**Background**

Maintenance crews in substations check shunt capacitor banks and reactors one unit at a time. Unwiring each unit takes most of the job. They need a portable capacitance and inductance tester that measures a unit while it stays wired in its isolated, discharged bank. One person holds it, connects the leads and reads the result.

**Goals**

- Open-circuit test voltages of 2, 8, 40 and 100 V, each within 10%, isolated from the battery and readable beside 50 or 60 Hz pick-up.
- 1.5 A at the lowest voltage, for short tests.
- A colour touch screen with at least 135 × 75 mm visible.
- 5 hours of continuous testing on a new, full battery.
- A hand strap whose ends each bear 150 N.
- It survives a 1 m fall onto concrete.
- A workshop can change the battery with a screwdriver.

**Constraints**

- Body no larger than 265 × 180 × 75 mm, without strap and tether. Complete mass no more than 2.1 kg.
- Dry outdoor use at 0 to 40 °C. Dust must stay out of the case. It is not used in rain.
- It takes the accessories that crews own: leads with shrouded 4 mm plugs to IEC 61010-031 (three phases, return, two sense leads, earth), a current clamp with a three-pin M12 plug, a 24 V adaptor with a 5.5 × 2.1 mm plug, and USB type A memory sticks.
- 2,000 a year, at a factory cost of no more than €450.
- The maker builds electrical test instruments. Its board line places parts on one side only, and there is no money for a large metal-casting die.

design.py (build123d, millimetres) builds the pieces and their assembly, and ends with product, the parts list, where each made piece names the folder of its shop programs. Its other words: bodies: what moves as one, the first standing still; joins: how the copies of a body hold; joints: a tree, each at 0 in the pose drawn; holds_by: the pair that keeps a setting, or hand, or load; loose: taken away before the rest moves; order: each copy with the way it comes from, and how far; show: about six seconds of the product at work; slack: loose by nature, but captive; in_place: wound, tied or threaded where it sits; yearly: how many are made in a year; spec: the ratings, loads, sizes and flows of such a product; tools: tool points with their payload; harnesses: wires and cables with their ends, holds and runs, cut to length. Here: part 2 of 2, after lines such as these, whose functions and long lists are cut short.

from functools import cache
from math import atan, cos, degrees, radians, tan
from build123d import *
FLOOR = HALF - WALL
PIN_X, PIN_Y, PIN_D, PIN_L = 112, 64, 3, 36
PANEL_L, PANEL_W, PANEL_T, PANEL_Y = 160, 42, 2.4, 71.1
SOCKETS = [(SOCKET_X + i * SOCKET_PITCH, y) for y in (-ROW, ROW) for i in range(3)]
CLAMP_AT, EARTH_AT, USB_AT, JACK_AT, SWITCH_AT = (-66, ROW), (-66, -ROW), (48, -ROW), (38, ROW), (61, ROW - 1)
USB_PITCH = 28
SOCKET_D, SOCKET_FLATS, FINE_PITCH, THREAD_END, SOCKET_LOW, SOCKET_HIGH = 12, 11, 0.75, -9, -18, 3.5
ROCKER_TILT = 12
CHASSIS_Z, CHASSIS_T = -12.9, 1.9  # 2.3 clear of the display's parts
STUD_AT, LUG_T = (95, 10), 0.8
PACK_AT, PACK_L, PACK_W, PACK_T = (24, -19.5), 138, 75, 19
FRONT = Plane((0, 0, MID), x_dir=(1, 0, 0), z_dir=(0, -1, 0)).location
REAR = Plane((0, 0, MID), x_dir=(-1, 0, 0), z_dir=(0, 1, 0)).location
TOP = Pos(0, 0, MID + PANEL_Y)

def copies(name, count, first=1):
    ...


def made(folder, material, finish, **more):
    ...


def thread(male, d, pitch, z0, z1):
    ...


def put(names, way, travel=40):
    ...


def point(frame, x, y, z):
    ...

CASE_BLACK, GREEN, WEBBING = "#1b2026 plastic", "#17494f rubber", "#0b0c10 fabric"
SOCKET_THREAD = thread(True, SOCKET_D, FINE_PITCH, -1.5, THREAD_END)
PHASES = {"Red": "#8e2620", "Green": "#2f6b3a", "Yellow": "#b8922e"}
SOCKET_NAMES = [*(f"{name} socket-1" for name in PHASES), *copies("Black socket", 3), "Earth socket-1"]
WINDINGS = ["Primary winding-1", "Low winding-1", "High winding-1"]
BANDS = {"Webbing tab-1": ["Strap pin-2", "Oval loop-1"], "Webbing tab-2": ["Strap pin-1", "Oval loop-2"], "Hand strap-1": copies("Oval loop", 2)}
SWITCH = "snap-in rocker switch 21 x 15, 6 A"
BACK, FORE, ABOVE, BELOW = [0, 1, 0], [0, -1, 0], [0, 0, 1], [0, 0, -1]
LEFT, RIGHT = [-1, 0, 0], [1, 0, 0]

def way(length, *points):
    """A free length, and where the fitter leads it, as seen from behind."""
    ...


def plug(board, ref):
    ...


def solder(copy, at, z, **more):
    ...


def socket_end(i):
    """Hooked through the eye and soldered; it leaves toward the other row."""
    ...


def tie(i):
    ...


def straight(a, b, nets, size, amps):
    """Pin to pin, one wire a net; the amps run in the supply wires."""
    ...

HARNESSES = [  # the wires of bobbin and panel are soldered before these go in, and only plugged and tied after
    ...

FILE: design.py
    {"name": "Outputs", "after": "@sockets", "ends": {"board": plug("Source", "J5"), "C": socket_end(0), "B": socket_end(1), "A": socket_end(2), "RET": socket_end(5)},
     "holds": {"c": tie(0), "b": tie(1), "a": tie(2)},
     "runs": [["board", *way(65, (70, 39, 14), (70, 44, 7)), "c"], ["c", 21, "C"], ["c", 31, "b"], ["b", 21, "B"], ["b", 31, "a"], ["a", 21, "A"], ["a", 22, "RET"]],
     "wires": [[net, f"board.{pin}", f"{net}.1", f"AWG22 {colour} 600 V", 2] for net, pin, colour in (("RET", 1, "black"), ("A", 3, "yellow"), ("B", 5, "green"), ("C", 7, "red"))]},
    {"name": "Sense", "after": "@sockets", "ends": {"board": plug("Source", "J6"), "plus": socket_end(3), "minus": socket_end(4)},
     "runs": [["board", *way(40, (36, 41, 11), (40, 47, 7)), "plus"], ["board", *way(45, (29, 41, 11), (19, 48, 7)), "minus"]],
     "wires": [["SENSE_P", "board.3", "plus.1", "AWG26 red 600 V", 0.01], ["SENSE_N", "board.1", "minus.1", "AWG26 black 600 V", 0.01]]},
    {"name": "Clamp", "after": "@sockets", "ends": {"board": plug("Source", "J7"), "socket": solder("Clamp socket-1", CLAMP_AT, -13, pitch=2)},
     "runs": [{"via": ["board", *way(85, (10, 37, 14), (30, 42, 20), (58, 46, 18)), "socket"], "cover": "twisted"}],
     "wires": straight("board", "socket", ["CLAMP", "GND", "GND"], "AWG26", 0.01)},  # the third wire earths the socket's shell
    {"name": "Power", "after": "@sockets",
     "ends": {"board": plug("Source", "J2"), "jack": solder("Charge jack-1", JACK_AT, -13, pitch=3), "switch": solder("Switch-1", SWITCH_AT, -17, pitch=7)},
     "holds": {"t": tie(3)},
     "runs": [["board", *way(35, (-8, 39, 13), (-17, 42, 7)), "t"], ["t", 22, "jack"], ["t", *way(46, (-52, 41, 12)), "switch"]],
     "wires": [["VIN", "board.1", "switch.1", "AWG22 red", 1.2], ["VSW", "board.3", "switch.2", "AWG22 orange", 1.2],
               ["CHG", "board.2", "jack.1", "AWG22 white", 1.4], ["GND", "board.4", "jack.2", "AWG22 black", 1.4]]},
    {"name": "USB", "after": "@sockets", "ends": {"board": plug("Control", "J3"), "socket": solder("USB socket-1", USB_AT, -PANEL_T - 15, pitch=2)},
     "runs": [["board", *way(35, (-58, 43, 8), (-51, 49, 0)), "socket"]], "wires": straight("board", "socket", ["VBUS", "DM", "DP", "GND"], "AWG26", 0.5)},
    {"name": "Earth", "after": "@sockets",
     "ends": {"socket": socket_end(6), "stud": {"on": "Earth stud-1", "by": "ring M3", "at": point(REAR, *STUD_AT, CHASSIS_Z + CHASSIS_T), "out": ABOVE, "row": BACK}},
     "runs": [["socket", *way(65, (74, 51, 1), (90, 46, 6), (96, 34, -3)), "stud"]], "wires": [["PE", "socket.1", "stud.1", "0.75 mm2 green-yellow"]]},
    {"name": "Battery", "after": "@sockets",  # long enough to lay the back beside the front
     "ends": {"pack": {"on": "Battery-1", "by": "lead", "at": point(REAR, PACK_AT[0] - PACK_L / 2, 11, FLOOR - 12), "out": RIGHT, "row": ABOVE, "pitch": 2}, "board": {**plug("Source", "J1"), "keyed": "red housing"}},
     "runs": [{"via": ["pack", *way(160, (-70, 10, 16), (-92, 18, 14), (-88, 35, 16), (-60, 35, 19), (-30, 36, 18)), "board"], "cover": "sleeve"}],
     "wires": [["PACK", "pack.1", "board.1", "AWG22 red", 1.2], ["NTC", "pack.2", "board.2", "AWG26 white", 0.01], ["GND", "pack.3", "board.3", "AWG22 black", 1.2]]},
]

product = {
    "name": "Portable capacitance and inductance tester",
    "yearly": 2000,
    "pieces": {
        "Front shell": made("front_shell", "PC-ABS V0", CASE_BLACK),
        "Rear shell": made("rear_shell", "PC-ABS V0", CASE_BLACK),
        "Front armour": made("front_armour", "TPE", GREEN),
        "Rear armour": made("rear_armour", "TPE", GREEN),
        "Panel": made("panel", "PC-ABS V0", CASE_BLACK),
        **{f"{name} socket": made("socket_body", "PA6 V0", f"{colour} plastic", threads=SOCKET_THREAD)
           for name, colour in {**PHASES, "Black": "black", "Earth": "#8fae2a"}.items()},
        **{f"{name} dust plug": made("dust_plug", "TPE", f"{colour} rubber") for name, colour in PHASES.items()},
        "Contact": made("contact", "brass C360", "gold"),
        "Gasket": made("gasket", "foam", "black foam"),
        "Chassis": made("chassis", "aluminium 5052-H32", "aluminium"),
        "Source board": made("source_board", "FR4", "green"),
        "Control board": made("control_board", "FR4", "green"),
        "Shield": made("shield", "nickel silver", "nickel silver"),
        "Thermal pad": made("thermal_pad", "silicone", "grey rubber"),  # a soft, ceramic-filled grade
        "E stack": made("e_stack", "electrical steel M400-50A", "steel"),
        "I stack": made("i_stack", "electrical steel M400-50A", "steel"),
        "Bobbin": made("bobbin", "PA6-GF30 V0", "white plastic"),
        **{f"{name} winding": made(f"{name.lower()}_winding", "copper winding", "copper") for name in ("Primary", "Low", "High")},
        "Coil wrap": made("coil_wrap", "insulation winding", "yellow plastic"),
        "Retainer": made("retainer", "aluminium 5052-H32", "aluminium"),
        "Battery pad": made("battery_pad", "foam", "black foam"),
        "Hand strap": made("hand_strap", "fabric", WEBBING),
        "Webbing tab": made("webbing_tab", "fabric", WEBBING),
        "Tether": made("tether", "fabric", WEBBING),
        "Pad cover": made("pad_cover", "fabric", WEBBING),
        "Pad lining": made("pad_lining", "fabric", WEBBING),
        "Pad foam": made("pad_foam", "foam", "black foam"),
        "Oval loop": {"bought": "welded oval loop for 20 mm webbing, wire 3.5", "finish": "blackened steel", "material": "mild steel S235", "grams": 5},
        "Ring": {"bought": "welded ring 22.5 x 3.5", "finish": "blackened steel", "material": "mild steel S235", "grams": 6},
        **{f"{name} tape": {"bought": f"sew-on {name.lower()} tape 20 x 90", "finish": WEBBING, "material": "fabric", "grams": 0.6} for name in ("Hook", "Loop")},
        "Bar tack": {"bought": "bonded nylon thread, tex 90, sewn in a bar tack of 42 stitches", "finish": WEBBING, "material": "fabric", "grams": 0.05},
        "Bobbin pin": {"bought": "knurled, tinned solder pin 1.2 x 8", "finish": "tin", "material": "brass", "grams": 0.1},
        "Display": {"bought": "7 inch 1024 x 600 serial touch display with LED backlight, 5 V 2.5 W", "finish": "#0a32b4 plastic", "material": "glass", "grams": 265},
        "Battery": {"bought": "Li-ion battery pack 4S2P 18650, 14.8 V 5.2 Ah, with protection board and thermistor", "finish": "blue plastic", "grams": 400},
        "Switch": {"bought": SWITCH, "finish": "black plastic", "material": "PA6", "grams": 3},
        "Rocker": {"bought": SWITCH, "finish": "black plastic", "material": "PA6", "grams": 1},
        "USB socket": {"bought": "USB-A panel socket with M3 ears", "finish": "black plastic", "grams": 8,
                       "threads": [{"male": False, "d": 3, "pitch": 0.5, "from": [s * USB_PITCH / 2, 0, 0], "to": [s * USB_PITCH / 2, 0, -7]} for s in (-1, 1)]},
        "Clamp socket": {"bought": "round panel socket M12, 3 pins", "finish": "nickel", "material": "zinc", "grams": 8, "threads": thread(True, SOCKET_D, FINE_PITCH, 0, -9)},
        "Panel nut": {"bought": "panel nut M12x0.75, 14 across flats", "finish": "nickel", "material": "brass", "grams": 1.5, "threads": thread(False, SOCKET_D, FINE_PITCH, 0, 3)},
        "Charge jack": {"bought": "JACK 5.5x2.1"},  # for a 24 V adaptor; the charger is on the source board
        "Jack nut": {"bought": "ISO4035 M8x1"},
        "Earth stud": {"bought": "STUD M3x10"},
        "Stud nut": {"bought": "ISO10511 M3"},
        "Core washer": {"bought": "DIN137 M3"},
        "Seat washer": {"bought": "ISO7089 M3"},
        "Insert": {"bought": "INSERT M3x6"},
        "Board standoff": {"bought": "STANDOFF M3x6"},
        "Core standoff": {"bought": "STANDOFF M3x12"},
        **{f"{name} screw": {"bought": "ISO7045 M3x8"} for name in ("Case", "Display", "Chassis", "Retainer", "USB")},
        "Board screw": {"bought": "ISO7045 M3x6"},
        "Core screw": {"bought": "ISO7045 M3x25"},
        "Strap pin": {"bought": "ISO2338 3x36", "finish": "stainless steel"},
    },
    "bodies": {"case": ["Front shell-1"], "rocker": ["Rocker-1"], "tether": ["Tether-1", "Ring-1", "Bar tack-5", "Bar tack-6"], **{f"{name} plug": [f"{name} dust plug-1"] for name in PHASES}},
    "joins": [
        ["Front armour-1", "Front shell-1", "overmould"], ["Rear armour-1", "Rear shell-1", "overmould"],
        *[[name, "Front shell-1", "press"] for name in copies("Insert", 14)],  # all inserts are knurled and melted in hot
        *[[name, "Rear shell-1", "press"] for name in copies("Insert", 4, 15)],
        *[[name, "Front shell-1", "press"] for name in copies("Strap pin", 4)],
        *[[name, "Chassis-1", "press"] for name in [*copies("Board standoff", 10), *copies("Core standoff", 4), "Earth stud-1"]],  # self-clinching
        ["Gasket-1", "Front shell-1", "glue"], *[[name, "Retainer-1", "glue"] for name in copies("Battery pad", 2)], ["Thermal pad-1", "Chassis-1", "glue"],  # self-adhesive
        ["Shield-1", "Source board-1", "solder"],
        ["E stack-1", "I stack-1", "weld"],  # two seams on the outer edges, made under pressure, shut the air gap
        *[[name, "Bobbin-1", "glue"] for name in [*WINDINGS, "E stack-1"]],  # varnish
        *[[wrap, coil, "glue"] for wrap, coil in zip(copies("Coil wrap", 3), WINDINGS)],
        *[[name, "Bobbin-1", "press"] for name in copies("Bobbin pin", 7)],
        *[[body, pin, "overmould"] for body, pin in zip(SOCKET_NAMES, copies("Contact", 7))],
        ["Switch-1", "Panel-1", "snap"],
        *[[band, bar, "tie"] for band, bars in BANDS.items() for bar in bars],  # wound round its bar; the tacks and tapes below shut it
        *[[tack, band, "sew"] for i, band in enumerate([*copies("Webbing tab", 2), "Tether-1"]) for tack in copies("Bar tack", 2, 2 * i + 1)],
        ["Hook tape-1", "Hand strap-1", "sew"], ["Loop tape-1", "Hand strap-1", "sew"],
        ["Pad foam-1", "Pad lining-1", "glue"], ["Pad cover-1", "Hand strap-1", "sew"],
        ["Pad cover-1", "Pad lining-1", "sew"],  # along one edge; hook-and-loop tape shuts the other, which opens to set the strap
    ],
    "joints": [{"name": "power", "type": "hinge", "on": "case", "moves": "rocker", "at": point(TOP, *SWITCH_AT, 0), "axis": BACK,
                "range": [-2 * ROCKER_TILT, 0], "holds_by": ["Rocker-1", "Switch-1"]},
               {"name": "swing", "type": "hinge", "on": "case", "moves": "tether", "at": point(FRONT, PIN_X, -PIN_Y, 0), "axis": BACK, "slack": True},
               *[{"name": f"{name.lower()} plug", "type": "slide", "on": "case", "moves": f"{name} plug", "at": point(TOP, *at, 0), "axis": ABOVE,
                  "range": [0, 25], "loose": True} for name, at in zip(PHASES, SOCKETS)]],
    "order": [  # armour and socket bodies are not pushed on: they are moulded over the piece before them
        {"put": ["Front shell-1"]}, put(["Front armour-1"], FORE),
        put(copies("Insert", 14), BACK), put(copies("Strap pin", 4), BACK),
        put(["Gasket-1"], BACK), put(["Display-1"], BACK), put(copies("Display screw", 4), BACK),
        {"group": "chassis", "steps": [
            {"put": ["Chassis-1"]}, put([*copies("Board standoff", 10), *copies("Core standoff", 4), "Earth stud-1"], FORE),
            {"group": "transformer", "steps": [
                {"put": ["Bobbin-1"]}, put(copies("Bobbin pin", 2), RIGHT), put(copies("Bobbin pin", 5, 3), LEFT),
                {"put": WINDINGS, "in_place": "wound"}, {"put": copies("Coil wrap", 3), "in_place": "wound"}, put(["E stack-1"], RIGHT), put(["I stack-1"], LEFT)]},
            put(copies("Seat washer", 4), BACK), put(["@transformer"], BACK), put(copies("Core washer", 4), BACK), put(copies("Core screw", 4), BACK),
            put(["Thermal pad-1"], BACK),
            {"group": "source", "steps": [{"put": ["Source board-1"]}, put(["Shield-1"], BACK)]},
            put(["@source"], BACK), put(["Control board-1"], BACK), put(copies("Board screw", 10), BACK)]},
        put(["@chassis"], BACK, 60), put(copies("Chassis screw", 6), BACK, 60),
        {"group": "sockets", "steps": [
            {"put": ["Panel-1"]},
            *[{"group": body, "steps": [{"put": [pin]}, put([body], ABOVE)]} for body, pin in zip(SOCKET_NAMES, copies("Contact", 7))],
            *[put([f"@{body}"], ABOVE) for body in SOCKET_NAMES],
            put(["Clamp socket-1", "Charge jack-1"], ABOVE),
            put([*copies("Panel nut", 8), "Jack nut-1"], BELOW),
            put(["USB socket-1"], BELOW), put(copies("USB screw", 2), ABOVE), put(["Switch-1", "Rocker-1"], ABOVE)]},
        put(["@sockets"], BACK, 60), put(["Stud nut-1"], BACK),
        {"group": "strap", "steps": [
            {"put": copies("Oval loop", 2)}, {"put": copies("Webbing tab", 2), "in_place": "threaded"}, {"put": copies("Bar tack", 4), "in_place": "threaded"},
            {"put": ["Hand strap-1"], "in_place": "threaded"},
            put(["Hook tape-1"], BACK), put(["Loop tape-1"], BACK), put(["Pad foam-1"], RIGHT), put(["Pad lining-1"], RIGHT), put(["Pad cover-1"], LEFT)]},
        {"group": "lanyard", "steps": [{"put": ["Ring-1"]}, {"put": ["Tether-1"], "in_place": "threaded"}, {"put": copies("Bar tack", 2, 5), "in_place": "threaded"}]},
        put(["@strap"], BACK, 60), put(["@lanyard"], BACK, 60),
        {"group": "back", "steps": [
            {"put": ["Rear shell-1"]}, put(["Rear armour-1"], BACK), put(copies("Insert", 4, 15), FORE), put(["Battery-1"], FORE),
            {"group": "hat", "steps": [{"put": ["Retainer-1"]}, put(copies("Battery pad", 2), BACK)]},
            put(["@hat"], FORE), put(copies("Retainer screw", 4), FORE)]},
        put(["@back"], BACK, 60), put(copies("Case screw", 4), BACK, 60), put([f"{name} dust plug-1" for name in PHASES], ABOVE),
    ],
    "harnesses": HARNESSES,
    "spec": {"size": [None, 65, 160], "grams": 1870, "volts": 16.8, "amps": 2, "hz": 55, "watts": 12, "watts_lost": 7, "cooling": "AN",
             "mates": [["E stack-1", "EI core 54"], ["Bobbin-1", "EI bobbin 54"], ["Contact-1", "4 mm test plug"], ["USB socket-1", "USB-A"], ["Charge jack-1", "barrel 5.5x2.1"]],
             "swap": {"pull": BACK, "grip": "Rear shell-1", "release": "screws", "live": False, "tools": True},
             "loads": [{"on": "Strap pin-2", "newtons": 150, "way": [-0.4, 0, -0.9]}, {"on": "Panel-1", "newtons": 30, "way": BELOW}]},
    "show": [{"move": {"power": -2 * ROCKER_TILT}, "seconds": 1}, {"move": {"power": 0}, "seconds": 1}, {"light": True, "seconds": 4}],
}
